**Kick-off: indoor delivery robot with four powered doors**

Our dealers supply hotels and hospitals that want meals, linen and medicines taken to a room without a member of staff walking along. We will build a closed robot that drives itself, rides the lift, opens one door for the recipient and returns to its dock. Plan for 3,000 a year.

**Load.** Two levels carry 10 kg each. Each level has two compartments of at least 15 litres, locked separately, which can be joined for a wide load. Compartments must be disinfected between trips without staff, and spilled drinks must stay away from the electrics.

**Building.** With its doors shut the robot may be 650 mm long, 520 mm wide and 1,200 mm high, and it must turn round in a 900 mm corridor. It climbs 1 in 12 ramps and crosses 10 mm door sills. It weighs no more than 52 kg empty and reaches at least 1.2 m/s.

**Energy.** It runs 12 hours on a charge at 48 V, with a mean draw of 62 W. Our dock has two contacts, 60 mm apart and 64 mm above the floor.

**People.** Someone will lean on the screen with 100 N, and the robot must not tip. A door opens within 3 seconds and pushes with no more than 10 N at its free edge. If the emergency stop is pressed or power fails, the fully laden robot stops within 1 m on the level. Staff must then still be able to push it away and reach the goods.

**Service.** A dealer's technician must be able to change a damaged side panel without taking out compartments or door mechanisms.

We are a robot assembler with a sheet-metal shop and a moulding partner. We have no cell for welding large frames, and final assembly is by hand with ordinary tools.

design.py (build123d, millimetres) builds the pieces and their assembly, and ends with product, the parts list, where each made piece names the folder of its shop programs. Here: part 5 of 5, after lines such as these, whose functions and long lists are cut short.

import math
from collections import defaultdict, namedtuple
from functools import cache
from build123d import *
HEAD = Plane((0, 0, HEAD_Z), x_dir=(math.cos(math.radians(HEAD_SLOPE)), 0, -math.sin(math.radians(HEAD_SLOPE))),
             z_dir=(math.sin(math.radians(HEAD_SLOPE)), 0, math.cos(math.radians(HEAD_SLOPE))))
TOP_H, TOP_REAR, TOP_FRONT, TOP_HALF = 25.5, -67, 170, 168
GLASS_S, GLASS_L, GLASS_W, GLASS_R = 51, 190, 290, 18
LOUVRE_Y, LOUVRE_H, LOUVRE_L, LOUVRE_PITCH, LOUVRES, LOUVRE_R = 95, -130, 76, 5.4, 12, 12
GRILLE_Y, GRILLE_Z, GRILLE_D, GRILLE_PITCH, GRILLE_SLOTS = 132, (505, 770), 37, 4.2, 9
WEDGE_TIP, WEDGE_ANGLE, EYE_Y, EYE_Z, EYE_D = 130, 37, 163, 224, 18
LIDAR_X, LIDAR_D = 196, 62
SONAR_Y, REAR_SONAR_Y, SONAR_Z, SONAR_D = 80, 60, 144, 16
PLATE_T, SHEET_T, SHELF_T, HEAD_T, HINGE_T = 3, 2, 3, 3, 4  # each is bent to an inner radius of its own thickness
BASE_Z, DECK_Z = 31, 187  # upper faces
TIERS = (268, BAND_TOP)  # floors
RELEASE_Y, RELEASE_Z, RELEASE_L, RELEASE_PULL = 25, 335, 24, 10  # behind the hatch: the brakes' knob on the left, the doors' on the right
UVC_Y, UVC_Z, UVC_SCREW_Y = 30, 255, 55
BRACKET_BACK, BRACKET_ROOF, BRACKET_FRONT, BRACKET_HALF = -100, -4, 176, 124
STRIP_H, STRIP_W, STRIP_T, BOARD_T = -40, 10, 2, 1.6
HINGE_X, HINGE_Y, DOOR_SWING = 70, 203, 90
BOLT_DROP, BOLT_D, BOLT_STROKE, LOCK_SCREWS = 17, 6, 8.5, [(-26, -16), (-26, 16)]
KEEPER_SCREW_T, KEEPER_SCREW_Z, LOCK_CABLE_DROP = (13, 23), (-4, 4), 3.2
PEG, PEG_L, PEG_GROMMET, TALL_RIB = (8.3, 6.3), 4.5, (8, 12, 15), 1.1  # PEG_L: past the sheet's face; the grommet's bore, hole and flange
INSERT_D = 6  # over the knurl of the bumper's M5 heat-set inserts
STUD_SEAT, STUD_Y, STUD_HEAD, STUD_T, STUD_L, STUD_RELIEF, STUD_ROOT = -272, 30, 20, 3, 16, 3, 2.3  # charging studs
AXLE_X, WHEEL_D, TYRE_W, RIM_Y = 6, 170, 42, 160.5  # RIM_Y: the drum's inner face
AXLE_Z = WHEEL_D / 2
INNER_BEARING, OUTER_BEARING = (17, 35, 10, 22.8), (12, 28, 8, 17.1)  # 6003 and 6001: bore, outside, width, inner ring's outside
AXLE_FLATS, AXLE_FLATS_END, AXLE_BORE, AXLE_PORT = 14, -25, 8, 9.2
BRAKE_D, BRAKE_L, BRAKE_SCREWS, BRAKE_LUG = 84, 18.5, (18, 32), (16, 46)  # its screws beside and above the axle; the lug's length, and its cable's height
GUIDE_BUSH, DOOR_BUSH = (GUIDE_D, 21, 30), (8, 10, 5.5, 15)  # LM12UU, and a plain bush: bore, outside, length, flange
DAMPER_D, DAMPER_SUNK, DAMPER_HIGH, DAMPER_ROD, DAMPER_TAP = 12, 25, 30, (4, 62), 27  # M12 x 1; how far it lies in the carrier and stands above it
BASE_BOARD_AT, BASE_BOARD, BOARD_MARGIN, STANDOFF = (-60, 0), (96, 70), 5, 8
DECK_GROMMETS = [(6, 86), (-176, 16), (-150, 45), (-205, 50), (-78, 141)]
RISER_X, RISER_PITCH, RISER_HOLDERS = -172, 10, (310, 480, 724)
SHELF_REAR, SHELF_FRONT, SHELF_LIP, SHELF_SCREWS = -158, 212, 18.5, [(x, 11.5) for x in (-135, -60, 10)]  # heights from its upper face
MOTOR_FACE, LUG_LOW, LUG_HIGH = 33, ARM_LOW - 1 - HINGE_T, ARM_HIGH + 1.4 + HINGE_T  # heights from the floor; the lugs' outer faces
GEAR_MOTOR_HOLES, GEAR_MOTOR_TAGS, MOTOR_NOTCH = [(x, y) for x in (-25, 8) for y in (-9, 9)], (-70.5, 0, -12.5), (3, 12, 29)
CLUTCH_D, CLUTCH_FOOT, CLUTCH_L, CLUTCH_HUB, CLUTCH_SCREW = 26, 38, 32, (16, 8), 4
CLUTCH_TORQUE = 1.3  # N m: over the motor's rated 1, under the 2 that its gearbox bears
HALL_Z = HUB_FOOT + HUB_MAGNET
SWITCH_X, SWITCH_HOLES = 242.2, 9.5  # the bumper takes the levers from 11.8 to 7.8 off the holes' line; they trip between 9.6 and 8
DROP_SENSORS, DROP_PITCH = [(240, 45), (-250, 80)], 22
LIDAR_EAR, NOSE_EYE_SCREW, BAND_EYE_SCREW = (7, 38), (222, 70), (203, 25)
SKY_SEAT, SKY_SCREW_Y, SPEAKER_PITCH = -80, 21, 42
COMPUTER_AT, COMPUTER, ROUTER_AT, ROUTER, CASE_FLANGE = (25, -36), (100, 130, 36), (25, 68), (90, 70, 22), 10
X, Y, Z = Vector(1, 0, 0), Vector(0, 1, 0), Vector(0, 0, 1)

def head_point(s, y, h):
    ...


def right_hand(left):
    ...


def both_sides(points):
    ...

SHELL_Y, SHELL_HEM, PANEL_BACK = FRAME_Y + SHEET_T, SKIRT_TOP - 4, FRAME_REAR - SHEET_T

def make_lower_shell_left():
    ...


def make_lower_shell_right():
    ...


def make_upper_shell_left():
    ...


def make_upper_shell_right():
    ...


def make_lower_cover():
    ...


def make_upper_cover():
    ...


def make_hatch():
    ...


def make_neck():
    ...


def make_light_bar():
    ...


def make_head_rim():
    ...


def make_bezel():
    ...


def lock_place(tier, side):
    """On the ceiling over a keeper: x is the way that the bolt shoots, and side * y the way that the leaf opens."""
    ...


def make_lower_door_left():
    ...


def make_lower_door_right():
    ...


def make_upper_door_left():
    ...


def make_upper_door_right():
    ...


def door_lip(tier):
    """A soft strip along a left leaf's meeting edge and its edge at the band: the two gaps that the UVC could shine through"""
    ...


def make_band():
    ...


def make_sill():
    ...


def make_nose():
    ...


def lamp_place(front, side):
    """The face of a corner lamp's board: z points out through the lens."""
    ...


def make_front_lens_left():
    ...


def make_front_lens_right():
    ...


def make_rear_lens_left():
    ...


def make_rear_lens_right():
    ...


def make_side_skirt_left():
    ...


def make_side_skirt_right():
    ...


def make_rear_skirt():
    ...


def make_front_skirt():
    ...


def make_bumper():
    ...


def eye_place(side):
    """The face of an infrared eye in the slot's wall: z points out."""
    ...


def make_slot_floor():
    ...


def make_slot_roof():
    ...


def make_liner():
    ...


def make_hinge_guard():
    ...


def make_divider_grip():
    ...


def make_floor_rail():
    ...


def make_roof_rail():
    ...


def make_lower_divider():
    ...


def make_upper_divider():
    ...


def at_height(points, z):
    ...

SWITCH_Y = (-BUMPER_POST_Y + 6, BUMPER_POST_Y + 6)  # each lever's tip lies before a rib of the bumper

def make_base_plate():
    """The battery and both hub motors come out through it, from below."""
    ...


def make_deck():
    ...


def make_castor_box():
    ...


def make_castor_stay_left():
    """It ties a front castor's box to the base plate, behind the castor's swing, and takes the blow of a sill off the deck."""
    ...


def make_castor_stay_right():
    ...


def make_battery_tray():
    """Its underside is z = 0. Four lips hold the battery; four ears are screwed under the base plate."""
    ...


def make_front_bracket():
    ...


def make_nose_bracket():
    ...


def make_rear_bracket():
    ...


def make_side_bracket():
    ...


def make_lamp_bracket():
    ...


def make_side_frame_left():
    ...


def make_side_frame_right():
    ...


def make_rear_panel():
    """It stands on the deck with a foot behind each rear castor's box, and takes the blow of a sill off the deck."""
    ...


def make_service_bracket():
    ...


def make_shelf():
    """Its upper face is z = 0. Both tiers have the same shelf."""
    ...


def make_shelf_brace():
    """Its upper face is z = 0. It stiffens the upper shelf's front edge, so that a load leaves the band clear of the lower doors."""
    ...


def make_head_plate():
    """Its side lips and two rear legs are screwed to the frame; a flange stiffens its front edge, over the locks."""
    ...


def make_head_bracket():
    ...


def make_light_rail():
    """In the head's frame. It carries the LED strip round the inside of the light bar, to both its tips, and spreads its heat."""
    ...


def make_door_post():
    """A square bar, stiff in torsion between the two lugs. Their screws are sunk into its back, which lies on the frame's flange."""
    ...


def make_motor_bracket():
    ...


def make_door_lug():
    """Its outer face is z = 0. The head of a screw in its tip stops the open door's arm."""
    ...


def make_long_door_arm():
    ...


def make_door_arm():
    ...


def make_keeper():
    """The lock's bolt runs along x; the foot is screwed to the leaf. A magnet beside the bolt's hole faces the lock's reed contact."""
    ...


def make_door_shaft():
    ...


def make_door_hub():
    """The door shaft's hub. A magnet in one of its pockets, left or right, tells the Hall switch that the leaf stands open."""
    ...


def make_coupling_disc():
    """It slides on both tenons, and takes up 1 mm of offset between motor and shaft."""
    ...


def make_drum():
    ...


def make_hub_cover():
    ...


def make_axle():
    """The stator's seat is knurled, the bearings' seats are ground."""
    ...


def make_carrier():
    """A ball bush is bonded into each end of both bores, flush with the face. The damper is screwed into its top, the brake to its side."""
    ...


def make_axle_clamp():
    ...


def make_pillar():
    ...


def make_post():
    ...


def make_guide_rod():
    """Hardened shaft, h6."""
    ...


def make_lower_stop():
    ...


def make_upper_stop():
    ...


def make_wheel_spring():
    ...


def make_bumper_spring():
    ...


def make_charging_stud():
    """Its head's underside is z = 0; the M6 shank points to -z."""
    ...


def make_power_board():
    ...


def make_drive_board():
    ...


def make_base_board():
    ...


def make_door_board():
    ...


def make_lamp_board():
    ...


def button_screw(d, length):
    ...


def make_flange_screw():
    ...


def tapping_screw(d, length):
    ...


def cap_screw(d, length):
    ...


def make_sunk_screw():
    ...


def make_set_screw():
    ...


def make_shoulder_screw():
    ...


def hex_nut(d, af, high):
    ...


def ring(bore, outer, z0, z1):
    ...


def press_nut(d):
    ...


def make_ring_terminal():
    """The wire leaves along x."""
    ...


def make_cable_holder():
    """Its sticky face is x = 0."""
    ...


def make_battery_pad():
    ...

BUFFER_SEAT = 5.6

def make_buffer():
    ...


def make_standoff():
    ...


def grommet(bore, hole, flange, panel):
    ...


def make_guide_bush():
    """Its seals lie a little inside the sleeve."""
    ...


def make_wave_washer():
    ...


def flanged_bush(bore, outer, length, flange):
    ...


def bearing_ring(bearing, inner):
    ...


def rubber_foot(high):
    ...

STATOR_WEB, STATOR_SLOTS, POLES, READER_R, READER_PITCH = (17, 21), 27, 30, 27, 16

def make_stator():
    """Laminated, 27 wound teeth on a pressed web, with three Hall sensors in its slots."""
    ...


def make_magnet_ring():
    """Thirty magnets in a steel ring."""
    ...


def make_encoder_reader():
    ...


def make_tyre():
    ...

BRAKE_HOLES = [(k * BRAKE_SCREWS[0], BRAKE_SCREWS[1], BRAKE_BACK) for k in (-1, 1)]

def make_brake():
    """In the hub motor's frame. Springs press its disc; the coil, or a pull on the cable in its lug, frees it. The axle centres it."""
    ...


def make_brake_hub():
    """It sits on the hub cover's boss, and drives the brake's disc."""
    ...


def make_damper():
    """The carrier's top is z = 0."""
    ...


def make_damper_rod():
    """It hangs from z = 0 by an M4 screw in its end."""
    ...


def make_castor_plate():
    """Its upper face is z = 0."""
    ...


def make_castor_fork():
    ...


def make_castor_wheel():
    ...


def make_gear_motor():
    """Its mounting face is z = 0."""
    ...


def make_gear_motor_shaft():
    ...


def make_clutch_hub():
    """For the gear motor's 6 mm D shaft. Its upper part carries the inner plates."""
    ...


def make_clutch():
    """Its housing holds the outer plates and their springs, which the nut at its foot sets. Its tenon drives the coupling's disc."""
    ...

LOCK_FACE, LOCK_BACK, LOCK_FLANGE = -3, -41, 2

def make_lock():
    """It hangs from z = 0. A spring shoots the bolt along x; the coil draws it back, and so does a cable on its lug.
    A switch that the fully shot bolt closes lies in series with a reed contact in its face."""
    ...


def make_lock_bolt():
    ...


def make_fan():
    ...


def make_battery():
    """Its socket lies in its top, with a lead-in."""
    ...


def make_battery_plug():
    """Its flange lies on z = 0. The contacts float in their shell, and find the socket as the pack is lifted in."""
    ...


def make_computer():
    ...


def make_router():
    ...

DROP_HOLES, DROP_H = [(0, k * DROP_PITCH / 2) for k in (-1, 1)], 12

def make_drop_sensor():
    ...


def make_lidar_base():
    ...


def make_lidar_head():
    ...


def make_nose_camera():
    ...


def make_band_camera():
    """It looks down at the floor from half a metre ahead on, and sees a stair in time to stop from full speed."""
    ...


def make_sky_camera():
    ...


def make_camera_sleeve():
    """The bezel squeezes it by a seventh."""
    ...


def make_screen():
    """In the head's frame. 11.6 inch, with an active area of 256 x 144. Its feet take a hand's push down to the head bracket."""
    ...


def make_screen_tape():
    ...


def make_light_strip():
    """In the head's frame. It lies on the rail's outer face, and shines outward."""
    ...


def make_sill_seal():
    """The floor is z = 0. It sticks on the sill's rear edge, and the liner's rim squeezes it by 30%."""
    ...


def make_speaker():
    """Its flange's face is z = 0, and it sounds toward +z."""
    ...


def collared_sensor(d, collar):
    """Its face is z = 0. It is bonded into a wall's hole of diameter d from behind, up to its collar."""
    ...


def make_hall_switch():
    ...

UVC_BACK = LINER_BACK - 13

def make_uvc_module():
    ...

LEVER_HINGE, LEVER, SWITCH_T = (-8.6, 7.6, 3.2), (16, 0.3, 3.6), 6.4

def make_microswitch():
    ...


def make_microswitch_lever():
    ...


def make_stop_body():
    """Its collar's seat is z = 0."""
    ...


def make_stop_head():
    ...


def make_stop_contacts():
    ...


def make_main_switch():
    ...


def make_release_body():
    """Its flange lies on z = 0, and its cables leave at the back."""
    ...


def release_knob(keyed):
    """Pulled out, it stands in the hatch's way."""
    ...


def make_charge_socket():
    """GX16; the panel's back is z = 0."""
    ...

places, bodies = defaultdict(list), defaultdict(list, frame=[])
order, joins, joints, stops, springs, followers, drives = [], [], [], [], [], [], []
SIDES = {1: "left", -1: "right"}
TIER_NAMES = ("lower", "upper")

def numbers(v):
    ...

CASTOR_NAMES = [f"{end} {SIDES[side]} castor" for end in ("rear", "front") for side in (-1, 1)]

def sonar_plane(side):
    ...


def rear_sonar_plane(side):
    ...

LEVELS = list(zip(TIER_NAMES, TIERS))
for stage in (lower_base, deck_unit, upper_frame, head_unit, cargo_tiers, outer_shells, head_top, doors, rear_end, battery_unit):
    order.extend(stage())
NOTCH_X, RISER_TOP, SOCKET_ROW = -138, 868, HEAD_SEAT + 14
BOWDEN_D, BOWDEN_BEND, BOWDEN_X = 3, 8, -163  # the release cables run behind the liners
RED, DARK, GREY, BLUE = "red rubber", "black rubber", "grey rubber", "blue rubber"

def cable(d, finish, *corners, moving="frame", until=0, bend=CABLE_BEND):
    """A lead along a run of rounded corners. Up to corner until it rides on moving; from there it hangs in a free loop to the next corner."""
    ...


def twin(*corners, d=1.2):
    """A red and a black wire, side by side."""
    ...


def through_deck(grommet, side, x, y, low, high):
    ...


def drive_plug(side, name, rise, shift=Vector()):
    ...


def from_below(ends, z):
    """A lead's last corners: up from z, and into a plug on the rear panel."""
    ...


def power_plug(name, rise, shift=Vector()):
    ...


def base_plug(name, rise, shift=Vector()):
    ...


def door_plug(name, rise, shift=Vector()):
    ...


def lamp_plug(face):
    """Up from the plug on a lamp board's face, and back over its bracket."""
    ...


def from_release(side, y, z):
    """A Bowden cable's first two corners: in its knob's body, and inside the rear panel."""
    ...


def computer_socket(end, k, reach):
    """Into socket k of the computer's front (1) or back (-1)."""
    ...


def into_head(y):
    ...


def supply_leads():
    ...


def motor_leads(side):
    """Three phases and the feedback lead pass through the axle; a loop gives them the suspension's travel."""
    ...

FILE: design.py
def brake_leads(side):
    """The coil's lead and the release cable leave the brake's lug rearward, each in a loop for the suspension's travel."""
    (x, y), z, slide = DECK_GROMMETS[4], AXLE_Z + BRAKE_LUG[1], f"{SIDES[side]} suspension"
    rise = lambda shift, top: [(u, side * (y + shift), w) for u, w in ((AXLE_X - BRAKE_LUG[0] / 2, z), (AXLE_X - BRAKE_LUG[0], z), (x, z), (x, top))]
    return [cable(BOWDEN_D, DARK, *rise(3, 232), (BOWDEN_X, side * 110, 232), *from_release(1, side, 0)[::-1], moving=slide, until=1, bend=BOWDEN_BEND),
            cable(2.5, GREY, *rise(-3, 220), (-231, side * (y - 3), 220), (-231, side * (y - 3), 250), *from_below(drive_plug(side, "brake", 28), 335), moving=slide, until=1)]


def sensor_leads(side):
    """The front ones rise through the deck's window, the rear lamp's through a grommet; the rear drop sensor's and the rear sonar's go to the power board."""
    name, flip = SIDES[side], lambda *points: [(x, side * y, z) for x, y, z in points]
    window_way = lambda y, use, rise, shift=Vector(): [*flip((108, y, 160), (68, y, 204 + rise)), *base_plug(f"{name} {use}", rise, shift)[::-1]]
    sonar, eye = sonar_plane(side), eye_place(side)
    front, rear = [flip((x, y, BASE_Z + DROP_H), (x, y, top)) for (x, y), top in zip(DROP_SENSORS, (112, 72))]
    lamp = lambda front: lamp_plug(lamp_place(front, side))
    tag = lambda k: Vector(SWITCH_X - 9.3, SWITCH_Y[side > 0] + k * 8, BASE_Z + SWITCH_T / 2)
    return [cable(3, GREY, sonar.offset(-13).origin, sonar.offset(-40).origin, *flip((208, 11, 160)), *window_way(11, "sonar", 12)),
            cable(3, GREY, *front, *flip((212, 6, 124), (116, 6, 124)), *window_way(6, "drop sensor", 17)),
            cable(3, GREY, *rear, *power_plug(f"{name} drop sensor", 24)[::-1]),
            cable(3, GREY, *[rear_sonar_plane(side).offset(-reach).origin for reach in (13, 30)], *power_plug(f"{name} sonar", 62)[::-1]),
            cable(3, GREY, eye.offset(-13).origin, eye.offset(-55).origin, *base_plug(f"{name} eye", 20)[::-1]),
            *[cable(1.4, DARK, tag(k), tag(k) - X * 6, tag(k) - X * 6 + Z * 90, *flip((205 - side * k, 18 + side * k, 150), (130, 18 + side * k, 150)),
                    *window_way(18 + side * k, "bumper switch", 15, Y * k * 1.25)) for k in (-1, 1)],
            *twin(*lamp(True), *flip((100, 130, 142), (116, 23, 132)), *window_way(23, "front lamp", 15)),
            *twin(*lamp(False), *flip((-195, 90, 165)), *through_deck(2, side, -5, side, 168, 221), *flip((-130, 26, 223)), *base_plug(f"{name} rear lamp", 19)[::-1])]


def door_leads(tier, level, side):
    """The drive's go round the rear panel's corner and along the outside of the side frame; the lock's lead and release cable run over the liner."""
    name, flip = f"{tier} {SIDES[side]}", lambda *points: [(x, side * y, z) for x, y, z in points]
    outside = lambda x, z: flip((x, 150, z), (-193, 196, z), (-165, 199, z))
    drop = lambda x, z, to: flip((x, 199, z), (x, 199, to))
    lower, lock = tier == "lower", lock_place(TIER_NAMES.index(tier), side)
    motor_z, switch_z, switch_x = (440, 448, -90) if lower else (578, 584, -120)
    tag_x, tag_z, hall_z = HINGE_X + GEAR_MOTOR_TAGS[0], level + MOTOR_FACE + GEAR_MOTOR_TAGS[2], level + HALL_Z
    fan_z, fan, roof, lane = GRILLE_Z[not lower], door_plug(f"{name} fan", 9), lock.origin.Z - LOCK_CABLE_DROP, 71 if lower else 77
    to_roof = flip((-228, 87, roof)) if lower else flip((-218, 70, 600), (-168, 87, 640), (-168, 87, roof))

    def to_lock(y, n):
        ends = [lock.from_local_coords((LOCK_BACK - t, side * n, -LOCK_CABLE_DROP)) for t in (20, 0)]
        return [*flip((-115 - n / 2, y, roof)), (-45 - n, ends[0].Y, roof), *ends]

    return [*[cable(1.5, finish, *door_plug(f"{name} door", 11, Z * k * 1.25), *outside(-214, motor_z + k), *drop(-100 + k * (1 if lower else -1), motor_z + k, tag_z + k),
                    *flip((tag_x - 18, HINGE_Y + k * 8, tag_z), (tag_x, HINGE_Y + k * 8, tag_z))) for k, finish in ((1, RED), (-1, DARK))],
            cable(3, GREY, *door_plug(f"{name} switch", 17), *outside(-220, switch_z), *drop(switch_x, switch_z, hall_z - 20),
                  *flip((0, 203, hall_z - 20), (20, HINGE_Y + 12, hall_z), (48, HINGE_Y + 12, hall_z), (55, HINGE_Y + 5, hall_z))),
            *twin(*fan, *flip((-212, 90, 461) if lower else (-212, 50, 690)), *flip((PANEL_BACK - 5, GRILLE_Y - 32, fan_z), (PANEL_BACK - 5, GRILLE_Y - 20, fan_z))),
            cable(3, GREY, *door_plug(f"{name} lock", 26 if lower else 16), *to_roof, *to_lock(87, 5)),
            cable(BOWDEN_D, DARK, *from_release(-1, side, side if lower else -side), *flip((BOWDEN_X, lane, 385 if lower else 375), (BOWDEN_X, lane, roof)), *to_lock(lane, 0),
                  bend=BOWDEN_BEND)]


def head_leads():
    front, speaker = COMPUTER_AT[0] + COMPUTER[0] / 2, lambda y, s: head_point(BRACKET_BACK + SHEET_T + 34 + s, y, LOUVRE_H)
    router, uvc = ROUTER_AT[0] + ROUTER[0] / 2, [level + UVC_Z for level in TIERS]
    leads = [
        cable(3.5, DARK, (241, -52, 194), (140, -52, 194), (95, -32, 194), (25, -32, 194), (0, -39, 191), (-125, -39, 191), (-132, -32, 236), (RISER_X, -20, 244), *into_head(-20),
              *computer_socket(-1, 0, 22)),
        cable(3.5, DARK, (SHELF_FRONT + 2, -40, 584.5), (-80, -40, 584.5), (-130, -30, 584.5), (RISER_X, -30, 584.5), *into_head(-30), *computer_socket(-1, -1, 24)),
        cable(3, GREY, (LIDAR_X - LIDAR_D / 2, 0, 194), (75, 0, 194), (50, 0, 216), *base_plug("lidar", 12)[::-1]),
        cable(2.5, GREY, *base_plug("door bus", 26), (RISER_X, 20, 238), (RISER_X, 20, 402), (-216, 22, 432), *door_plug("base bus", 13)[::-1]),
        cable(2.5, GREY, *door_plug("head bus", 13), (-216, 22, 750), (RISER_X, 20, 790), *into_head(20), *computer_socket(-1, 2, 22)),
        *twin(*door_plug("lower UVC", 11), (-214, -46, 430), (-176, -46, 430), (-176, -46, uvc[0]), (UVC_BACK, -46, uvc[0])),
        *twin(*door_plug("upper UVC", 13), (-216, -32, 750), (-177, -42, 790), (-177, -42, uvc[1]), (UVC_BACK, -42, uvc[1])),
        cable(5, DARK, head_point(GLASS_S, 8, 12), head_point(GLASS_S, 8, -25), (front + 24, 8, 960), *computer_socket(1, 2, 26)),
        cable(3.5, DARK, head_point(SKY_SEAT, 0, BRACKET_ROOF), head_point(SKY_SEAT, 0, -35), (front + 30, -14, 950), *computer_socket(1, 1, 32)),
        cable(4, BLUE, (router, 60, SOCKET_ROW), (front + 43, 60, SOCKET_ROW), *computer_socket(1, -1, 45)),
        *twin(speaker(-LOUVRE_Y, 0), speaker(-LOUVRE_Y, 10), *computer_socket(-1, -2, 19)),
        *twin(speaker(LOUVRE_Y, 0), speaker(LOUVRE_Y, 16), (-60, 40, 950), (front + 15, -80, 950), *computer_socket(1, -2, 17))]
    lane, board = 46, door_plug("light", 9)
    down = [head_point(BRACKET_BACK - s, lane, h) for s, h in ((SHEET_T + STRIP_T, STRIP_H), (10, STRIP_H), (10, -195))]
    return leads + twin(*down, (-205, lane, 845), board[1] + Z * 250, *board[::-1])


# Rails
#   48 V, 20 A: the battery, by its blind-mate plug and a 3.5 mm pair to the power board and its fuse. The socket and the dock's studs charge it with 6 A, through three diodes each.
#   48 V wheels, 2 x 9 A peak: from the power board's DC relay, by a 5 mm cable to each drive board. The relay closes after a resistor has charged the rail;
#     the processor gives that 0.2 s, and the resistor has a 0.5 A slow fuse of its own.
#   19 V, 3 A: power board converter behind the main switch, by a 4 mm cable to the computer, which feeds screen, router, three cameras and two speakers; 2.1 A in all.
#   24 V, 3 A: power board converter behind the main switch, by a 4 mm cable to the door board and a 3 mm one to the base board; 2.9 A with all four doors moving.
#   24 V armed, 2.1 A of those: from the power board's second relay, in the same 4 mm cable, for door motors, locks and UVC.
#   5 V, 1 A and 3.3 V, 0.3 A: made on the power, base and door boards; each drive board makes its own 12 V and 3.3 V.
# Stop button, by four 1.4 mm wires to the power board, which reads both contacts
#   One contact feeds the DC relay's coil and the charging resistor's switch. The processor sees a welded relay by the wheels' rail, which then fails to fall.
#   The other feeds the second relay's coil and, in the drive boards' bus cables, the gates that let their bridges switch and their brakes lift.
#   With the button pressed or the power gone, the motors run free and the spring brakes fall in with 118 N at the floor: 2 m/s2 empty and 1.5 laden, where the rear
#   castors lift at 2.4. The laden robot stops from 1.5 m/s in 0.75 m, and stays put on an 8 degree ramp. The red knob behind the hatch lifts both brakes, for pushing.
# Loads
#   Hub motors, 4 A rated: a drive board's three half bridges, by three 2 mm wires. Hall sensors and encoder: that board, by one 2 mm lead.
#     They speed up and slow down by 1 m/s2 at most, and brake into the battery; from 57 V on the board brakes in the windings instead, and a diode clamps the rail.
#   Brakes, 48 V 0.21 A: a low-side switch on each drive board, by a 2.5 mm lead. Once they have lifted it pulses, and holds them at a mean of 24 V.
#   Door motors, 0.3 A: a bridge each on the door board, by a 1.5 mm pair. Hall end switches, which report a leaf open: its inputs, by a 3 mm lead each.
#   Locks, 0.21 A: a low-side switch each on the door board, which is on while that door's bridge is, by a 3 mm four-core lead. Two of its cores bring back the bolt's switch
#     and the reed contact in series, which close only with the bolt shot through its keeper. The keyed knob behind the hatch draws all four bolts without power.
#   Four fans, two UVC modules: the door board's low-side switches, by a 1.2 mm pair each. The UVC's return also runs through a transistor for each locked door.
#   Light strip, 0.12 A: a low-side switch on the door board, by a 1.2 mm pair.
#   Lidar: the base board's serial port. Two sonars, infrared eyes, front drop sensors and bumper switches: its inputs, by a lead each. Four corner lamps: its low-side switch.
#   Two rear drop sensors, two rear sonars, and the voltages of battery, wheels, dock and socket: the power board's inputs.
#   CAN: computer, door board, base board, power board, with 2.5 mm stubs to both drive boards and the battery's charge gauge; the computer and the power board end the line.
# Plugs: on one board, no two that would do harm when swapped are of one series and size.
# The leads' plug housings, their ties away from the riser and the edge strips of the windows that they pass are not drawn
cables = [*supply_leads(), *head_leads(), *[lead for side in SIDES for lead in motor_leads(side) + brake_leads(side) + sensor_leads(side)],
          *[lead for tier, level in LEVELS for side in SIDES for lead in door_leads(tier, level, side)]]


def made(names, material, finish, **more):
    return {name: {"folder": name.lower().replace(" ", "_"), "material": material, "finish": finish, **more} for name in names}


def unit(name, material, finish, grams, **more):
    return {"bought": name, "material": material, "finish": finish, "grams": grams, **more}


def thread(male, d, pitch, start, end):
    return {"male": male, "d": d, "pitch": pitch, "from": numbers(start), "to": numbers(end)}


def tapped(points, way, d=3, pitch=0.5, depth=6):
    return [thread(False, d, pitch, p, Vector(p) + way * depth) for p in points]


WHITE, SILVER, BLACK = "#ecebe8 plastic", "#a9a7ad paint", "black plastic"
HUB_MOTOR = "frameless outer-rotor brushless motor 48 V 150 W, 6 N m, 14 N m peak, 1.6 ohm between leads, N35SH magnets, with Hall sensors"
ENCODER = "magnetic ring encoder, 4096 counts, 3.3 V"
BRAKE = "spring-applied disc brake 48 V 10 W, stays lifted at 24 V, 5 N m, with a cable release"
DAMPER = "hydraulic damper M12 x 1, stroke 30, 200 N s/m both ways"
GEAR_MOTOR = "DC motor 24 V 4 W with a self-locking worm gearbox, 10 rpm, 1 N m, 2 N m peak, 6 mm D shaft"
CLUTCH = f"sprung multi-plate slip clutch 26 mm, set to {CLUTCH_TORQUE} N m, 6 mm D bore, with an Oldham tenon"
LOCK = "solenoid bolt 24 V 5 W, 6 mm bolt, stroke 8.5, shot by a spring, holds 500 N, with bolt switch, reed contact and cable release"
RELEASES = {"Brake release": "latching pull knob for two Bowden cables, M16, stroke 10", "Door release": "key-locked pull knob for four Bowden cables, M16, stroke 10"}
SKY_CAMERA = "infrared ceiling camera in a rubber sleeve, USB 5 V 1.5 W"
BUFFER = "rubber foot 25 x 20, screw hole M5, 14 kg"
CASTOR = "swivel castor, top plate 60 x 60, 75 x 25 polyurethane, 50 kg"
LIDAR = "scanning lidar with its motor, 25 m, 15 Hz, 5 V 2 W"
MICROSWITCH = "lever microswitch 20 mm, changeover, 5 A"
STOP_BUTTON = "latching emergency stop button for a 16 mm hole, two NC contacts, 5 A"
SOCKET = "GX16 panel socket, two pins, 7 A"
DOORS = [f"{tier} {name} door" for tier in TIER_NAMES for name in SIDES.values()]

if __name__ == "__main__":
    assembly = Compound(children=[
        *[at * make_lower_shell_left() for at in places["Lower shell left"]],  # Lower shell left
        *[at * make_lower_shell_right() for at in places["Lower shell right"]],  # Lower shell right
        *[at * make_upper_shell_left() for at in places["Upper shell left"]],  # Upper shell left
        *[at * make_upper_shell_right() for at in places["Upper shell right"]],  # Upper shell right
        *[at * make_lower_cover() for at in places["Lower cover"]],  # Lower cover
        *[at * make_upper_cover() for at in places["Upper cover"]],  # Upper cover
        *[at * make_hatch() for at in places["Hatch"]],  # Hatch
        *[at * make_head_rim() for at in places["Head rim"]],  # Head rim
        *[at * make_neck() for at in places["Neck"]],  # Neck
        *[at * make_bezel() for at in places["Bezel"]],  # Bezel
        *[at * make_nose() for at in places["Nose"]],  # Nose
        *[at * make_lower_door_left() for at in places["Lower door left"]],  # Lower door left
        *[at * make_lower_door_right() for at in places["Lower door right"]],  # Lower door right
        *[at * make_upper_door_left() for at in places["Upper door left"]],  # Upper door left
        *[at * make_upper_door_right() for at in places["Upper door right"]],  # Upper door right
        *[at * make_light_bar() for at in places["Light bar"]],  # Light bar
        *[at * make_front_lens_left() for at in places["Front lens left"]],  # Front lens left
        *[at * make_front_lens_right() for at in places["Front lens right"]],  # Front lens right
        *[at * make_rear_lens_left() for at in places["Rear lens left"]],  # Rear lens left
        *[at * make_rear_lens_right() for at in places["Rear lens right"]],  # Rear lens right
        *[at * make_band() for at in places["Band"]],  # Band
        *[at * make_sill() for at in places["Sill"]],  # Sill
        *[at * make_side_skirt_left() for at in places["Side skirt left"]],  # Side skirt left
        *[at * make_side_skirt_right() for at in places["Side skirt right"]],  # Side skirt right
        *[at * make_rear_skirt() for at in places["Rear skirt"]],  # Rear skirt
        *[at * make_front_skirt() for at in places["Front skirt"]],  # Front skirt
        *[at * make_bumper() for at in places["Bumper"]],  # Bumper
        *[at * make_slot_floor() for at in places["Slot floor"]],  # Slot floor
        *[at * make_slot_roof() for at in places["Slot roof"]],  # Slot roof
        *[at * make_liner() for at in places["Liner"]],  # Liner
        *[at * make_hinge_guard() for at in places["Hinge guard"]],  # Hinge guard
        *[at * make_lower_divider() for at in places["Lower divider"]],  # Lower divider
        *[at * make_upper_divider() for at in places["Upper divider"]],  # Upper divider
        *[at * make_divider_grip() for at in places["Divider grip"]],  # Divider grip
        *[at * make_floor_rail() for at in places["Floor rail"]],  # Floor rail
        *[at * make_roof_rail() for at in places["Roof rail"]],  # Roof rail
        *[at * make_base_plate() for at in places["Base plate"]],  # Base plate
        *[at * make_deck() for at in places["Deck"]],  # Deck
        *[at * make_castor_box() for at in places["Castor box"]],  # Castor box
        *[at * make_castor_stay_left() for at in places["Castor stay left"]],  # Castor stay left
        *[at * make_castor_stay_right() for at in places["Castor stay right"]],  # Castor stay right
        *[at * make_battery_tray() for at in places["Battery tray"]],  # Battery tray
        *[at * make_front_bracket() for at in places["Front bracket"]],  # Front bracket
        *[at * make_nose_bracket() for at in places["Nose bracket"]],  # Nose bracket
        *[at * make_rear_bracket() for at in places["Rear bracket"]],  # Rear bracket
        *[at * make_side_bracket() for at in places["Side bracket"]],  # Side bracket
        *[at * make_lamp_bracket() for at in places["Lamp bracket"]],  # Lamp bracket
        *[at * make_rear_panel() for at in places["Rear panel"]],  # Rear panel
        *[at * make_service_bracket() for at in places["Service bracket"]],  # Service bracket
        *[at * make_side_frame_left() for at in places["Side frame left"]],  # Side frame left
        *[at * make_side_frame_right() for at in places["Side frame right"]],  # Side frame right
        *[at * make_door_post() for at in places["Door post"]],  # Door post
        *[at * make_motor_bracket() for at in places["Motor bracket"]],  # Motor bracket
        *[at * make_door_lug() for at in places["Door lug"]],  # Door lug
        *[at * make_shelf() for at in places["Shelf"]],  # Shelf
        *[at * make_shelf_brace() for at in places["Shelf brace"]],  # Shelf brace
        *[at * make_head_plate() for at in places["Head plate"]],  # Head plate
        *[at * make_head_bracket() for at in places["Head bracket"]],  # Head bracket
        *[at * make_light_rail() for at in places["Light rail"]],  # Light rail
        *[at * make_long_door_arm() for at in places["Long door arm"]],  # Long door arm
        *[at * make_door_arm() for at in places["Door arm"]],  # Door arm
        *[at * make_door_shaft() for at in places["Door shaft"]],  # Door shaft
        *[at * make_keeper() for at in places["Keeper"]],  # Keeper
        *[at * make_drum() for at in places["Drum"]],  # Drum
        *[at * make_hub_cover() for at in places["Hub cover"]],  # Hub cover
        *[at * make_door_hub() for at in places["Door hub"]],  # Door hub
        *[at * make_carrier() for at in places["Carrier"]],  # Carrier
        *[at * make_pillar() for at in places["Pillar"]],  # Pillar
        *[at * make_post() for at in places["Post"]],  # Post
        *[at * make_axle() for at in places["Axle"]],  # Axle
        *[at * make_axle_clamp() for at in places["Axle clamp"]],  # Axle clamp
        *[at * make_guide_rod() for at in places["Guide rod"]],  # Guide rod
        *[at * make_lower_stop() for at in places["Lower stop"]],  # Lower stop
        *[at * make_upper_stop() for at in places["Upper stop"]],  # Upper stop
        *[at * make_wheel_spring() for at in places["Wheel spring"]],  # Wheel spring
        *[at * make_bumper_spring() for at in places["Bumper spring"]],  # Bumper spring
        *[at * make_charging_stud() for at in places["Charging stud"]],  # Charging stud
        *[at * make_power_board() for at in places["Power board"]],  # Power board
        *[at * make_drive_board() for at in places["Drive board"]],  # Drive board
        *[at * make_base_board() for at in places["Base board"]],  # Base board
        *[at * make_door_board() for at in places["Door board"]],  # Door board
        *[at * make_lamp_board() for at in places["Lamp board"]],  # Lamp board
        *[at * button_screw(3, 6) for at in places["Screw M3x6"]],  # Screw M3x6
        *[at * button_screw(3, 8) for at in places["Screw M3x8"]],  # Screw M3x8
        *[at * button_screw(3, 16) for at in places["Screw M3x16"]],  # Screw M3x16
        *[at * button_screw(4, 6) for at in places["Screw M4x6"]],  # Screw M4x6
        *[at * button_screw(4, 8) for at in places["Screw M4x8"]],  # Screw M4x8
        *[at * button_screw(4, 25) for at in places["Screw M4x25"]],  # Screw M4x25
        *[at * button_screw(5, 8) for at in places["Screw M5x8"]],  # Screw M5x8
        *[at * button_screw(5, 12) for at in places["Screw M5x12"]],  # Screw M5x12
        *[at * button_screw(5, 16) for at in places["Screw M5x16"]],  # Screw M5x16
        *[at * make_sunk_screw() for at in places["Sunk screw M5x20"]],  # Sunk screw M5x20
        *[at * button_screw(6, 16) for at in places["Screw M6x16"]],  # Screw M6x16
        *[at * button_screw(6, 20) for at in places["Screw M6x20"]],  # Screw M6x20
        *[at * make_flange_screw() for at in places["Flange screw M6x12"]],  # Flange screw M6x12
        *[at * cap_screw(2, 10) for at in places["Cap screw M2x10"]],  # Cap screw M2x10
        *[at * cap_screw(4, 6) for at in places["Cap screw M4x6"]],  # Cap screw M4x6
        *[at * cap_screw(4, 35) for at in places["Cap screw M4x35"]],  # Cap screw M4x35
        *[at * press_nut(3) for at in places["Press nut M3"]],  # Press nut M3
        *[at * press_nut(4) for at in places["Press nut M4"]],  # Press nut M4
        *[at * press_nut(5) for at in places["Press nut M5"]],  # Press nut M5
        *[at * make_set_screw() for at in places["Set screw M4x5"]],  # Set screw M4x5
        *[at * tapping_screw(2.9, 9.5) for at in places["Tapping screw 2.9x9.5"]],  # Tapping screw 2.9x9.5
        *[at * tapping_screw(2.9, 13) for at in places["Tapping screw 2.9x13"]],  # Tapping screw 2.9x13
        *[at * hex_nut(6, 10, 3) for at in places["Thin nut M6"]],  # Thin nut M6
        *[at * hex_nut(6, 10, 5.2) for at in places["Nut M6"]],  # Nut M6
        *[at * ring(6.4, 12, 0, 1.6) for at in places["Washer M6"]],  # Washer M6
        *[at * ring(5, INSERT_D, -8, 0) for at in places["Insert M5"]],  # Insert M5
        *[at * ring(0, 4, 0, 2) for at in places["Magnet 4x2"]],  # Magnet 4x2
        *[at * ring(0, 6, 0, 3) for at in places["Magnet 6x3"]],  # Magnet 6x3
        *[at * rubber_foot(10) for at in places["Liner pad 10"]],  # Liner pad 10
        *[at * rubber_foot(11) for at in places["Liner pad 11"]],  # Liner pad 11
        *[at * bearing_ring(INNER_BEARING, True) for at in places["Bearing 6003 inner ring"]],  # Bearing 6003 inner ring
        *[at * bearing_ring(INNER_BEARING, False) for at in places["Bearing 6003 outer ring"]],  # Bearing 6003 outer ring
        *[at * bearing_ring(OUTER_BEARING, True) for at in places["Bearing 6001 inner ring"]],  # Bearing 6001 inner ring
        *[at * bearing_ring(OUTER_BEARING, False) for at in places["Bearing 6001 outer ring"]],  # Bearing 6001 outer ring
        *[at * make_main_switch() for at in places["Main switch"]],  # Main switch
        *[at * make_shoulder_screw() for at in places["Shoulder screw"]],  # Shoulder screw
        *[at * make_standoff() for at in places["Standoff"]],  # Standoff
        *[at * grommet(15, 20, 25, PLATE_T) for at in places["Grommet"]],  # Grommet
        *[at * grommet(*PEG_GROMMET, SHEET_T) for at in places["Peg grommet"]],  # Peg grommet
        *[at * make_sill_seal() for at in places["Sill seal"]],  # Sill seal
        *[at * make_screen_tape() for at in places["Screen tape"]],  # Screen tape
        *[at * make_light_strip() for at in places["Light strip"]],  # Light strip
        *[at * door_lip(0) for at in places["Lower lip left"]],  # Lower lip left
        *[at * right_hand(door_lip(0)) for at in places["Lower lip right"]],  # Lower lip right
        *[at * door_lip(1) for at in places["Upper lip left"]],  # Upper lip left
        *[at * right_hand(door_lip(1)) for at in places["Upper lip right"]],  # Upper lip right
        *[at * ring(AXLE_BORE - 1, AXLE_BORE - 0.05, 0, 8) for at in places["Lead sleeve"]],  # Lead sleeve
        *[at * make_cable_holder() for at in places["Cable holder"]],  # Cable holder
        *[at * make_ring_terminal() for at in places["Ring terminal"]],  # Ring terminal
        *[at * make_battery_pad() for at in places["Battery pad"]],  # Battery pad
        *[at * make_buffer() for at in places["Buffer"]],  # Buffer
        *[at * ring(5.3, 12.6, -BUFFER_SEAT, 1 - BUFFER_SEAT) for at in places["Buffer washer"]],  # Buffer washer
        *[at * make_lock() for at in places["Lock"]],  # Lock
        *[at * make_lock_bolt() for at in places["Lock bolt"]],  # Lock bolt
        *[at * make_guide_bush() for at in places["Guide bush"]],  # Guide bush
        *[at * make_wave_washer() for at in places["Wave washer"]],  # Wave washer
        *[at * make_coupling_disc() for at in places["Coupling disc"]],  # Coupling disc
        *[at * flanged_bush(*DOOR_BUSH) for at in places["Door bush"]],  # Door bush
        *[at * make_stator() for at in places["Stator"]],  # Stator
        *[at * make_magnet_ring() for at in places["Magnet ring"]],  # Magnet ring
        *[at * ring(2 * READER_R - 6, 2 * READER_R + 6, 0, 3) for at in places["Encoder ring"]],  # Encoder ring
        *[at * make_encoder_reader() for at in places["Encoder reader"]],  # Encoder reader
        *[at * make_tyre() for at in places["Tyre"]],  # Tyre
        *[at * make_brake() for at in places["Brake"]],  # Brake
        *[at * make_brake_hub() for at in places["Brake hub"]],  # Brake hub
        *[at * make_damper() for at in places["Damper"]],  # Damper
        *[at * make_damper_rod() for at in places["Damper rod"]],  # Damper rod
        *[at * make_castor_plate() for at in places["Castor plate"]],  # Castor plate
        *[at * make_castor_fork() for at in places["Castor fork"]],  # Castor fork
        *[at * make_castor_wheel() for at in places["Castor wheel"]],  # Castor wheel
        *[at * make_gear_motor() for at in places["Gear motor"]],  # Gear motor
        *[at * make_gear_motor_shaft() for at in places["Gear motor shaft"]],  # Gear motor shaft
        *[at * make_clutch_hub() for at in places["Clutch hub"]],  # Clutch hub
        *[at * make_clutch() for at in places["Clutch"]],  # Clutch
        *[at * make_hall_switch() for at in places["Hall switch"]],  # Hall switch
        *[at * make_fan() for at in places["Fan"]],  # Fan
        *[at * make_battery() for at in places["Battery"]],  # Battery
        *[at * make_battery_plug() for at in places["Battery plug"]],  # Battery plug
        *[at * make_computer() for at in places["Computer"]],  # Computer
        *[at * make_router() for at in places["Router"]],  # Router
        *[at * make_screen() for at in places["Screen"]],  # Screen
        *[at * make_speaker() for at in places["Speaker"]],  # Speaker
        *[at * make_lidar_base() for at in places["Lidar base"]],  # Lidar base
        *[at * make_lidar_head() for at in places["Lidar head"]],  # Lidar head
        *[at * make_nose_camera() for at in places["Nose camera"]],  # Nose camera
        *[at * make_band_camera() for at in places["Band camera"]],  # Band camera
        *[at * make_sky_camera() for at in places["Sky camera"]],  # Sky camera
        *[at * make_camera_sleeve() for at in places["Camera sleeve"]],  # Camera sleeve
        *[at * collared_sensor(SONAR_D, 4) for at in places["Sonar"]],  # Sonar
        *[at * collared_sensor(EYE_D, 3.6) for at in places["Infrared eye"]],  # Infrared eye
        *[at * make_drop_sensor() for at in places["Drop sensor"]],  # Drop sensor
        *[at * make_uvc_module() for at in places["UVC module"]],  # UVC module
        *[at * make_microswitch() for at in places["Bumper switch"]],  # Bumper switch
        *[at * make_microswitch_lever() for at in places["Bumper switch lever"]],  # Bumper switch lever
        *[at * make_stop_body() for at in places["Stop button body"]],  # Stop button body
        *[at * make_stop_head() for at in places["Stop button head"]],  # Stop button head
        *[at * ring(16, 20, 0, 4) for at in places["Stop button nut"]],  # Stop button nut
        *[at * make_stop_contacts() for at in places["Stop button contacts"]],  # Stop button contacts
        *[at * make_charge_socket() for at in places["Charging socket"]],  # Charging socket
        *[at * hex_nut(16, 18, 2) for at in places["Charging socket nut"]],  # Charging socket nut
        *[at * make_release_body() for at in places["Brake release"]],  # Brake release
        *[at * release_knob(False) for at in places["Brake release knob"]],  # Brake release knob
        *[at * hex_nut(16, 18, 2) for at in places["Brake release nut"]],  # Brake release nut
        *[at * make_release_body() for at in places["Door release"]],  # Door release
        *[at * release_knob(True) for at in places["Door release knob"]],  # Door release knob
        *[at * hex_nut(16, 18, 2) for at in places["Door release nut"]],  # Door release nut
    ])

    product = {
        "name": "Indoor delivery robot with four powered doors",
        "yearly": 3000,
        "pieces": {
            **made(["Lower shell left", "Lower shell right", "Upper shell left", "Upper shell right", "Lower cover", "Upper cover", "Hatch", "Head rim"],
                    "PC-ABS", WHITE),
            **made(["Neck", "Bezel", "Nose", "Lower door left", "Lower door right", "Upper door left", "Upper door right"], "PC-ABS", SILVER),
            **made(["Light bar"], "PC", "#10c8ff plastic"),
            **made(["Front lens left", "Front lens right", "Rear lens left", "Rear lens right"], "PC", "#1238c8 plastic"),
            **made(["Band", "Sill", "Side skirt left", "Side skirt right", "Rear skirt", "Front skirt", "Bumper"], "ABS", BLACK),
            **made(["Slot floor", "Slot roof"], "ABS", WHITE),
            **made(["Liner", "Hinge guard", "Lower divider", "Upper divider", "Divider grip"], "ABS", "light grey plastic"),
            **made(["Floor rail", "Roof rail"], "aluminium 6063-T6", "aluminium"),
            **made(["Base plate", "Deck", "Castor box"], "mild steel S235", "black paint"),
            **made(["Battery tray", "Front bracket", "Nose bracket", "Rear bracket", "Side bracket", "Lamp bracket", "Rear panel", "Service bracket"], "galvanised steel DX51D",
                    "zinc steel"),
            **made(["Side frame left", "Side frame right", "Motor bracket", "Door lug"], "structural steel S355", "zinc steel"),
            **made(["Shelf", "Head plate", "Head bracket", "Light rail"], "aluminium 5052-H32", "aluminium"),
            **made(["Long door arm", "Door arm", "Door shaft", "Keeper"], "stainless steel 304", "stainless steel"),
            **made(["Drum", "Hub cover"], "aluminium A380", "aluminium"),
            **made(["Door post", "Door hub", "Carrier", "Pillar", "Post"], "aluminium 6061-T6", "aluminium"),
            **made(["Axle"], "steel C45", "blackened steel"),

            **made(["Axle clamp", "Castor stay left", "Castor stay right", "Shelf brace"], "mild steel S235", "zinc steel"),
            **made(["Guide rod"], "hardened shaft steel", "ground steel"),
            **made(["Lower stop", "Upper stop"], "rubber", "black rubber"),
            **made(["Wheel spring", "Bumper spring"], "spring steel", "steel"),
            **made(["Charging stud"], "brass C360", "nickel", threads=[thread(True, 6, 1, (0, 0, -STUD_RELIEF), (0, 0, -STUD_L))]),
            **made(["Power board", "Drive board", "Base board", "Door board", "Lamp board"], "FR4", "green"),
            "Screw M3x6": {"bought": "ISO7380 M3x6"},
            "Screw M3x8": {"bought": "ISO7380 M3x8"},
            "Screw M3x16": {"bought": "ISO7380 M3x16"},
            "Screw M4x6": {"bought": "ISO7380 M4x6"},
            "Screw M4x8": {"bought": "ISO7380 M4x8"},
            "Screw M4x25": {"bought": "ISO7380 M4x25"},
            "Screw M5x8": {"bought": "ISO7380 M5x8"},
            "Screw M5x12": {"bought": "ISO7380 M5x12"},
            "Screw M5x16": {"bought": "ISO7380 M5x16"},
            "Sunk screw M5x20": {"bought": "ISO10642 M5x20"},
            "Screw M6x16": {"bought": "ISO7380 M6x16"},
            "Screw M6x20": {"bought": "ISO7380 M6x20"},
            "Cap screw M2x10": {"bought": "ISO4762 M2x10"},
            "Cap screw M4x6": {"bought": "ISO4762 M4x6"},
            "Cap screw M4x35": {"bought": "ISO4762 M4x35"},
            "Press nut M3": {"bought": "CLINCH M3"},
            "Press nut M4": {"bought": "CLINCH M4"},
            "Press nut M5": {"bought": "CLINCH M5"},
            "Set screw M4x5": {"bought": "ISO4026 M4x5"},
            "Tapping screw 2.9x9.5": {"bought": "TAPPING 2.9x9.5"},
            "Tapping screw 2.9x13": {"bought": "TAPPING 2.9x13"},
            "Thin nut M6": {"bought": "ISO4035 M6"},
            "Nut M6": {"bought": "ISO4032 M6"},
            "Washer M6": {"bought": "ISO7089 M6"},
            "Insert M5": {"bought": "INSERT M5x8"},
            "Magnet 4x2": {"bought": "MAGNET 4x2"},
            "Magnet 6x3": {"bought": "MAGNET 6x3"},
            "Liner pad 10": {"bought": "FOOT 20x10"},
            "Liner pad 11": {"bought": "FOOT 20x11"},
            "Bearing 6003 inner ring": {"bought": "BEARING 6003"},
            "Bearing 6003 outer ring": {"bought": "BEARING 6003"},
            "Bearing 6001 inner ring": {"bought": "BEARING 6001"},
            "Bearing 6001 outer ring": {"bought": "BEARING 6001"},
            "Main switch": {"bought": "SWITCH rocker"},
            "Shoulder screw": unit("shoulder screw 6 x 20, M5, ISO 7379, 12.9", "alloy steel 12.9", "blackened steel", 8.2, threads=[thread(True, 5, 0.8, (0, 0, -2.4), (0, 0, -9.5))]),
            "Flange screw M6x12": unit("flanged button head screw M6 x 12, ISO 7380-2, 10.9", "alloy steel 10.9", "zinc steel", 4.6, threads=[thread(True, 6, 1, (0, 0, 0), (0, 0, -12))]),
            "Wave washer": unit("bearing preload wave washer 12.3 x 16 x 0.2, 1.1 high, 24 N at 0.6", "spring steel", "blackened steel", 0.13, flexible=True),
            "Coupling disc": unit("centre disc for an 18 mm Oldham coupling, 4 N m peak", "acetal", BLACK, 2.1),
            "Standoff": unit("brass board spacer M3 x 8, male and female", "brass", "brass", 1.8,
                             threads=[thread(True, 3, 0.5, (0, 0, -0.75), (0, 0, -6)), *tapped([(0, 0, STANDOFF)], -Z)]),
            "Grommet": unit("rubber grommet for a 20 mm hole, 20 x 15, 3 mm panel", "rubber", "black rubber", 2.2),
            "Peg grommet": unit("rubber grommet for a 12 mm hole, 12 x 8, 2 mm panel", "rubber", "black rubber", 0.8, flexible=True),
            "Sill seal": unit("self-adhesive closed-cell silicone foam strip 3 x 3", "foam", "black foam", 1),
            "Screen tape": unit("double-sided acrylic foam tape 0.8, die-cut, watertight", "foam", "black foam", 4),
            "Light strip": unit("self-adhesive blue COB LED strip 24 V 2.9 W, 10 mm wide, 550 long", "silicone", "#10c8ff plastic", 15, flexible=True),
            **{f"{tier.capitalize()} lip {name}": unit("self-adhesive ultra-soft silicone foam strip, 10 kPa at 25%, 2 mm wide, cut to the leaf", "foam", "black foam", 1)
               for tier in TIER_NAMES for name in SIDES.values()},
            "Lead sleeve": unit("nylon sleeve 8 x 7 x 8", "pa6", "white plastic", 0.1),
            "Cable holder": unit("self-adhesive cable holder with seven slots, 80 x 17 x 16", "silicone", "black rubber", 22),
            "Ring terminal": unit("insulated ring lug, 6.4 mm eye, for 2.5 mm2", "copper, tinned", "tin", 1.15),
            "Battery pad": unit("self-adhesive EPDM foam pad 50 x 40 x 15", "foam", "black foam", 4),
            "Buffer": unit(BUFFER, "rubber", "black rubber", 8.7),
            "Buffer washer": unit(BUFFER, "zinc steel", "zinc steel", 0.8),
            "Lock": unit(LOCK, "zinc steel", "zinc steel", 70),
            "Lock bolt": unit(LOCK, "steel", "nickel", 7),
            "Guide bush": unit("linear ball bush 12 x 21 x 30, standard, 410 N", "bearing steel", "ground steel", 32),
            "Door bush": unit("flanged plain bush 8 x 10 x 5.5, flange 15, plastic", "filled pa6 with solid lubricant", "dark grey plastic", 0.4),
            "Stator": unit(HUB_MOTOR, "electrical steel and copper", "copper", 1300,
                           threads=tapped([(k * READER_PITCH / 2, -READER_R, STATOR_WEB[0]) for k in (-1, 1)], Z, 2, 0.4, 4)),
            "Magnet ring": unit(HUB_MOTOR, "steel and NdFeB", "nickel", 350),
            "Encoder ring": unit(ENCODER, "bonded ferrite", "black", 6),
            "Encoder reader": unit(ENCODER, "pbt", BLACK, 3),
            "Tyre": unit("solid polyurethane tread 170 x 42 for bonding, 80 Shore A", "polyurethane rubber", "black rubber", 340),
            "Brake": unit(BRAKE, "steel and copper", "zinc steel", 570, threads=tapped(BRAKE_HOLES, Z, 4, 0.7, 8)),
            "Brake hub": unit(BRAKE, "aluminium, hard anodised", "dark grey paint", 35),
            "Damper": unit(DAMPER, "steel", "blackened steel", 38, threads=[thread(True, DAMPER_D, 1, (0, 0, 0), (0, 0, -DAMPER_SUNK))]),
            "Damper rod": unit(DAMPER, "steel", "chrome", 8, threads=tapped([(0, 0, 0)], -Z, 4, 0.7)),
            "Castor plate": unit(CASTOR, "zinc steel", "zinc steel", 120),
            "Castor fork": unit(CASTOR, "zinc steel", "black paint", 170),
            "Castor wheel": unit(CASTOR, "rubber", "black rubber", 87),
            "Gear motor": unit(GEAR_MOTOR, "zinc alloy", "zinc alloy", 147, threads=tapped(at_height(GEAR_MOTOR_HOLES, 0), -Z, depth=5)),
            "Gear motor shaft": unit(GEAR_MOTOR, "steel", "steel", 8.6),
            "Clutch hub": unit(CLUTCH, "steel", "zinc steel", 20, threads=tapped([(CLUTCH_HUB[0] / 2, 0, CLUTCH_SCREW)], -X, 4, 0.7, 5.5)),
            "Clutch": unit(CLUTCH, "steel and brass", "zinc steel", 55),
            "Hall switch": unit("Hall end switch, 3.3 V 5 mA, high at its magnet, potted", "pbt", BLACK, 7),
            "Fan": unit("axial fan 40 x 40 x 10, 24 V 1 W, 11 m3/h", "pbt, glass-filled", BLACK, 17),
            "Battery": unit("lithium-ion battery pack 48 V 18 Ah, 30 A, with protection board, thermistor, charge gauge on CAN and a blind-mate socket",
                            "lithium-ion cells in an aluminium case", "dark grey paint", 6000),
            "Battery plug": unit("blind-mate battery plug for a panel, two floating 40 A poles and three signal pins, 60 V", "pbt", BLACK, 32),
            "Computer": unit("fanless computer 19 V 20 W with CAN, USB, a 12 V output and a 2 x 5 W amplifier", "aluminium", "dark grey paint", 550),
            "Router": unit("Wi-Fi, 4G and lift radio router, 12 V 4 W", "aluminium", "black paint", 190),
            "Screen": unit("11.6 inch touch screen with cover glass, 12 V 6 W", "glass", "black", 750),
            "Speaker": unit("loudspeaker 52 mm square, 4 ohm 5 W", "zinc steel", "black paint", 106),
            "Lidar base": unit(LIDAR, "aluminium", "#0e6f96 paint", 110, threads=tapped(at_height(both_sides([LIDAR_EAR]), 0), Z)),
            "Lidar head": unit(LIDAR, "pc", BLACK, 45),
            "Nose camera": unit("stereo depth camera, USB 5 V 2.5 W", "aluminium", "black", 170, threads=tapped(at_height(both_sides([NOSE_EYE_SCREW]), DECK_Z), Z)),
            "Band camera": unit("slim depth camera, USB 5 V 2 W", "aluminium", "black", 60),
            "Sky camera": unit(SKY_CAMERA, "aluminium", "black", 40,
                               threads=tapped([head_point(SKY_SEAT, side * SKY_SCREW_Y, BRACKET_ROOF) for side in SIDES], HEAD.z_dir)),
            "Camera sleeve": unit(SKY_CAMERA, "rubber", "black rubber", 2),
            "Sonar": unit("ultrasonic sensor 16 mm in a rubber sleeve, 5 V 15 mA, output 3.3 V at most", "rubber", "dark grey plastic", 6),
            "Infrared eye": unit("infrared range sensor 18 mm in a rubber sleeve, 5 V 20 mA, output 3.3 V at most", "rubber", "#301010 plastic", 6),
            "Drop sensor": unit("infrared drop sensor, 5 V 20 mA, output 3.3 V at most", "abs", BLACK, 7, threads=tapped(at_height(DROP_HOLES, 0), Z)),
            "UVC module": unit("UVC LED module 275 nm with quartz windows, 24 V 3 W", "aluminium", "aluminium", 35),
            "Bumper switch": unit(MICROSWITCH, "pbt", BLACK, 1.6),
            "Bumper switch lever": unit(MICROSWITCH, "stainless steel 301", "stainless steel", 0.15),
            "Stop button body": unit(STOP_BUTTON, "pa6", BLACK, 5, threads=[thread(True, 16, 1, (0, 0, -9.5), (0, 0, -0.5))]),
            "Stop button head": unit(STOP_BUTTON, "pa6", "red plastic", 6),
            "Stop button nut": unit(STOP_BUTTON, "pa6", "grey plastic", 1.5, threads=tapped([(0, 0, 0)], Z, 16, 1, 4)),
            "Stop button contacts": unit(STOP_BUTTON, "pa6", "grey plastic", 5),
            "Charging socket": unit(SOCKET, "zinc alloy, nickel plated", "nickel", 11.7, threads=[thread(True, 16, 1, (0, 0, 0), (0, 0, 11.5))]),
            "Charging socket nut": unit(SOCKET, "brass, nickel plated", "nickel", 1.4, threads=tapped([(0, 0, 0)], Z, 16, 1, 2)),
            **{title: unit(name, "zinc alloy, nickel plated", "nickel", 24, threads=[thread(True, 16, 1, (0, 0, 0), (0, 0, -RELEASE_L))]) for title, name in RELEASES.items()},
            **{f"{title} nut": unit(name, "brass, nickel plated", "nickel", 1.4, threads=tapped([(0, 0, 0)], Z, 16, 1, 2)) for title, name in RELEASES.items()},
            "Brake release knob": unit(RELEASES["Brake release"], "zinc alloy", "red paint", 20),
            "Door release knob": unit(RELEASES["Door release"], "brass, nickel plated", "nickel", 24),
        },
        "bodies": dict(bodies),
        "joins": joins,
        "joints": joints,
        "stops": stops,
        "followers": followers,
        "springs": springs,
        "drives": drives,
        "rolls": {"along": [1, 0, 0], "wheels": [["left wheel", "Tyre-1"], ["right wheel", "Tyre-2"],
                                                 *[[f"{name} wheel", f"Castor wheel-{k + 1}"] for k, name in enumerate(CASTOR_NAMES)]]},
        "tools": [{"on": f"Liner-{k + 1}", "at": [AXLE_X, 0, level], "payload_kg": 10} for k, level in enumerate(TIERS)],
        "carries": [{"on": [f"Liner-{k + 1}"], "newtons": 100} for k in range(len(TIERS))],
        "cables": cables,
        "order": order,
        "show": [{"light": True, "seconds": 0.2},
                 {"move": {"roll": 600, "lidar": 1080}, "seconds": 1.8},
                 {"move": {f"{door} lock": BOLT_STROKE for door in DOORS}, "seconds": 0.2},
                 {"move": {**{door: DOOR_SWING for door in DOORS}, "lidar": 2160}, "seconds": 2},
                 {"move": {**{door: 0 for door in DOORS}, "lidar": 3240}, "seconds": 2},
                 {"move": {f"{door} lock": 0 for door in DOORS}, "seconds": 0.2},
                 {"move": {"roll": 0, "lidar": 4320}, "seconds": 1.6}],
        "spec": {"size": [549, 459, 1081], "grams": 52000, "volts": 48, "watts": 62, "run_hours": 12,
                 "loads": [{"on": "Screen-1", "newtons": 100, "way": numbers(-HEAD.z_dir), "at": numbers(head_point(GLASS_S, 0, TOP_H))}]},
    }
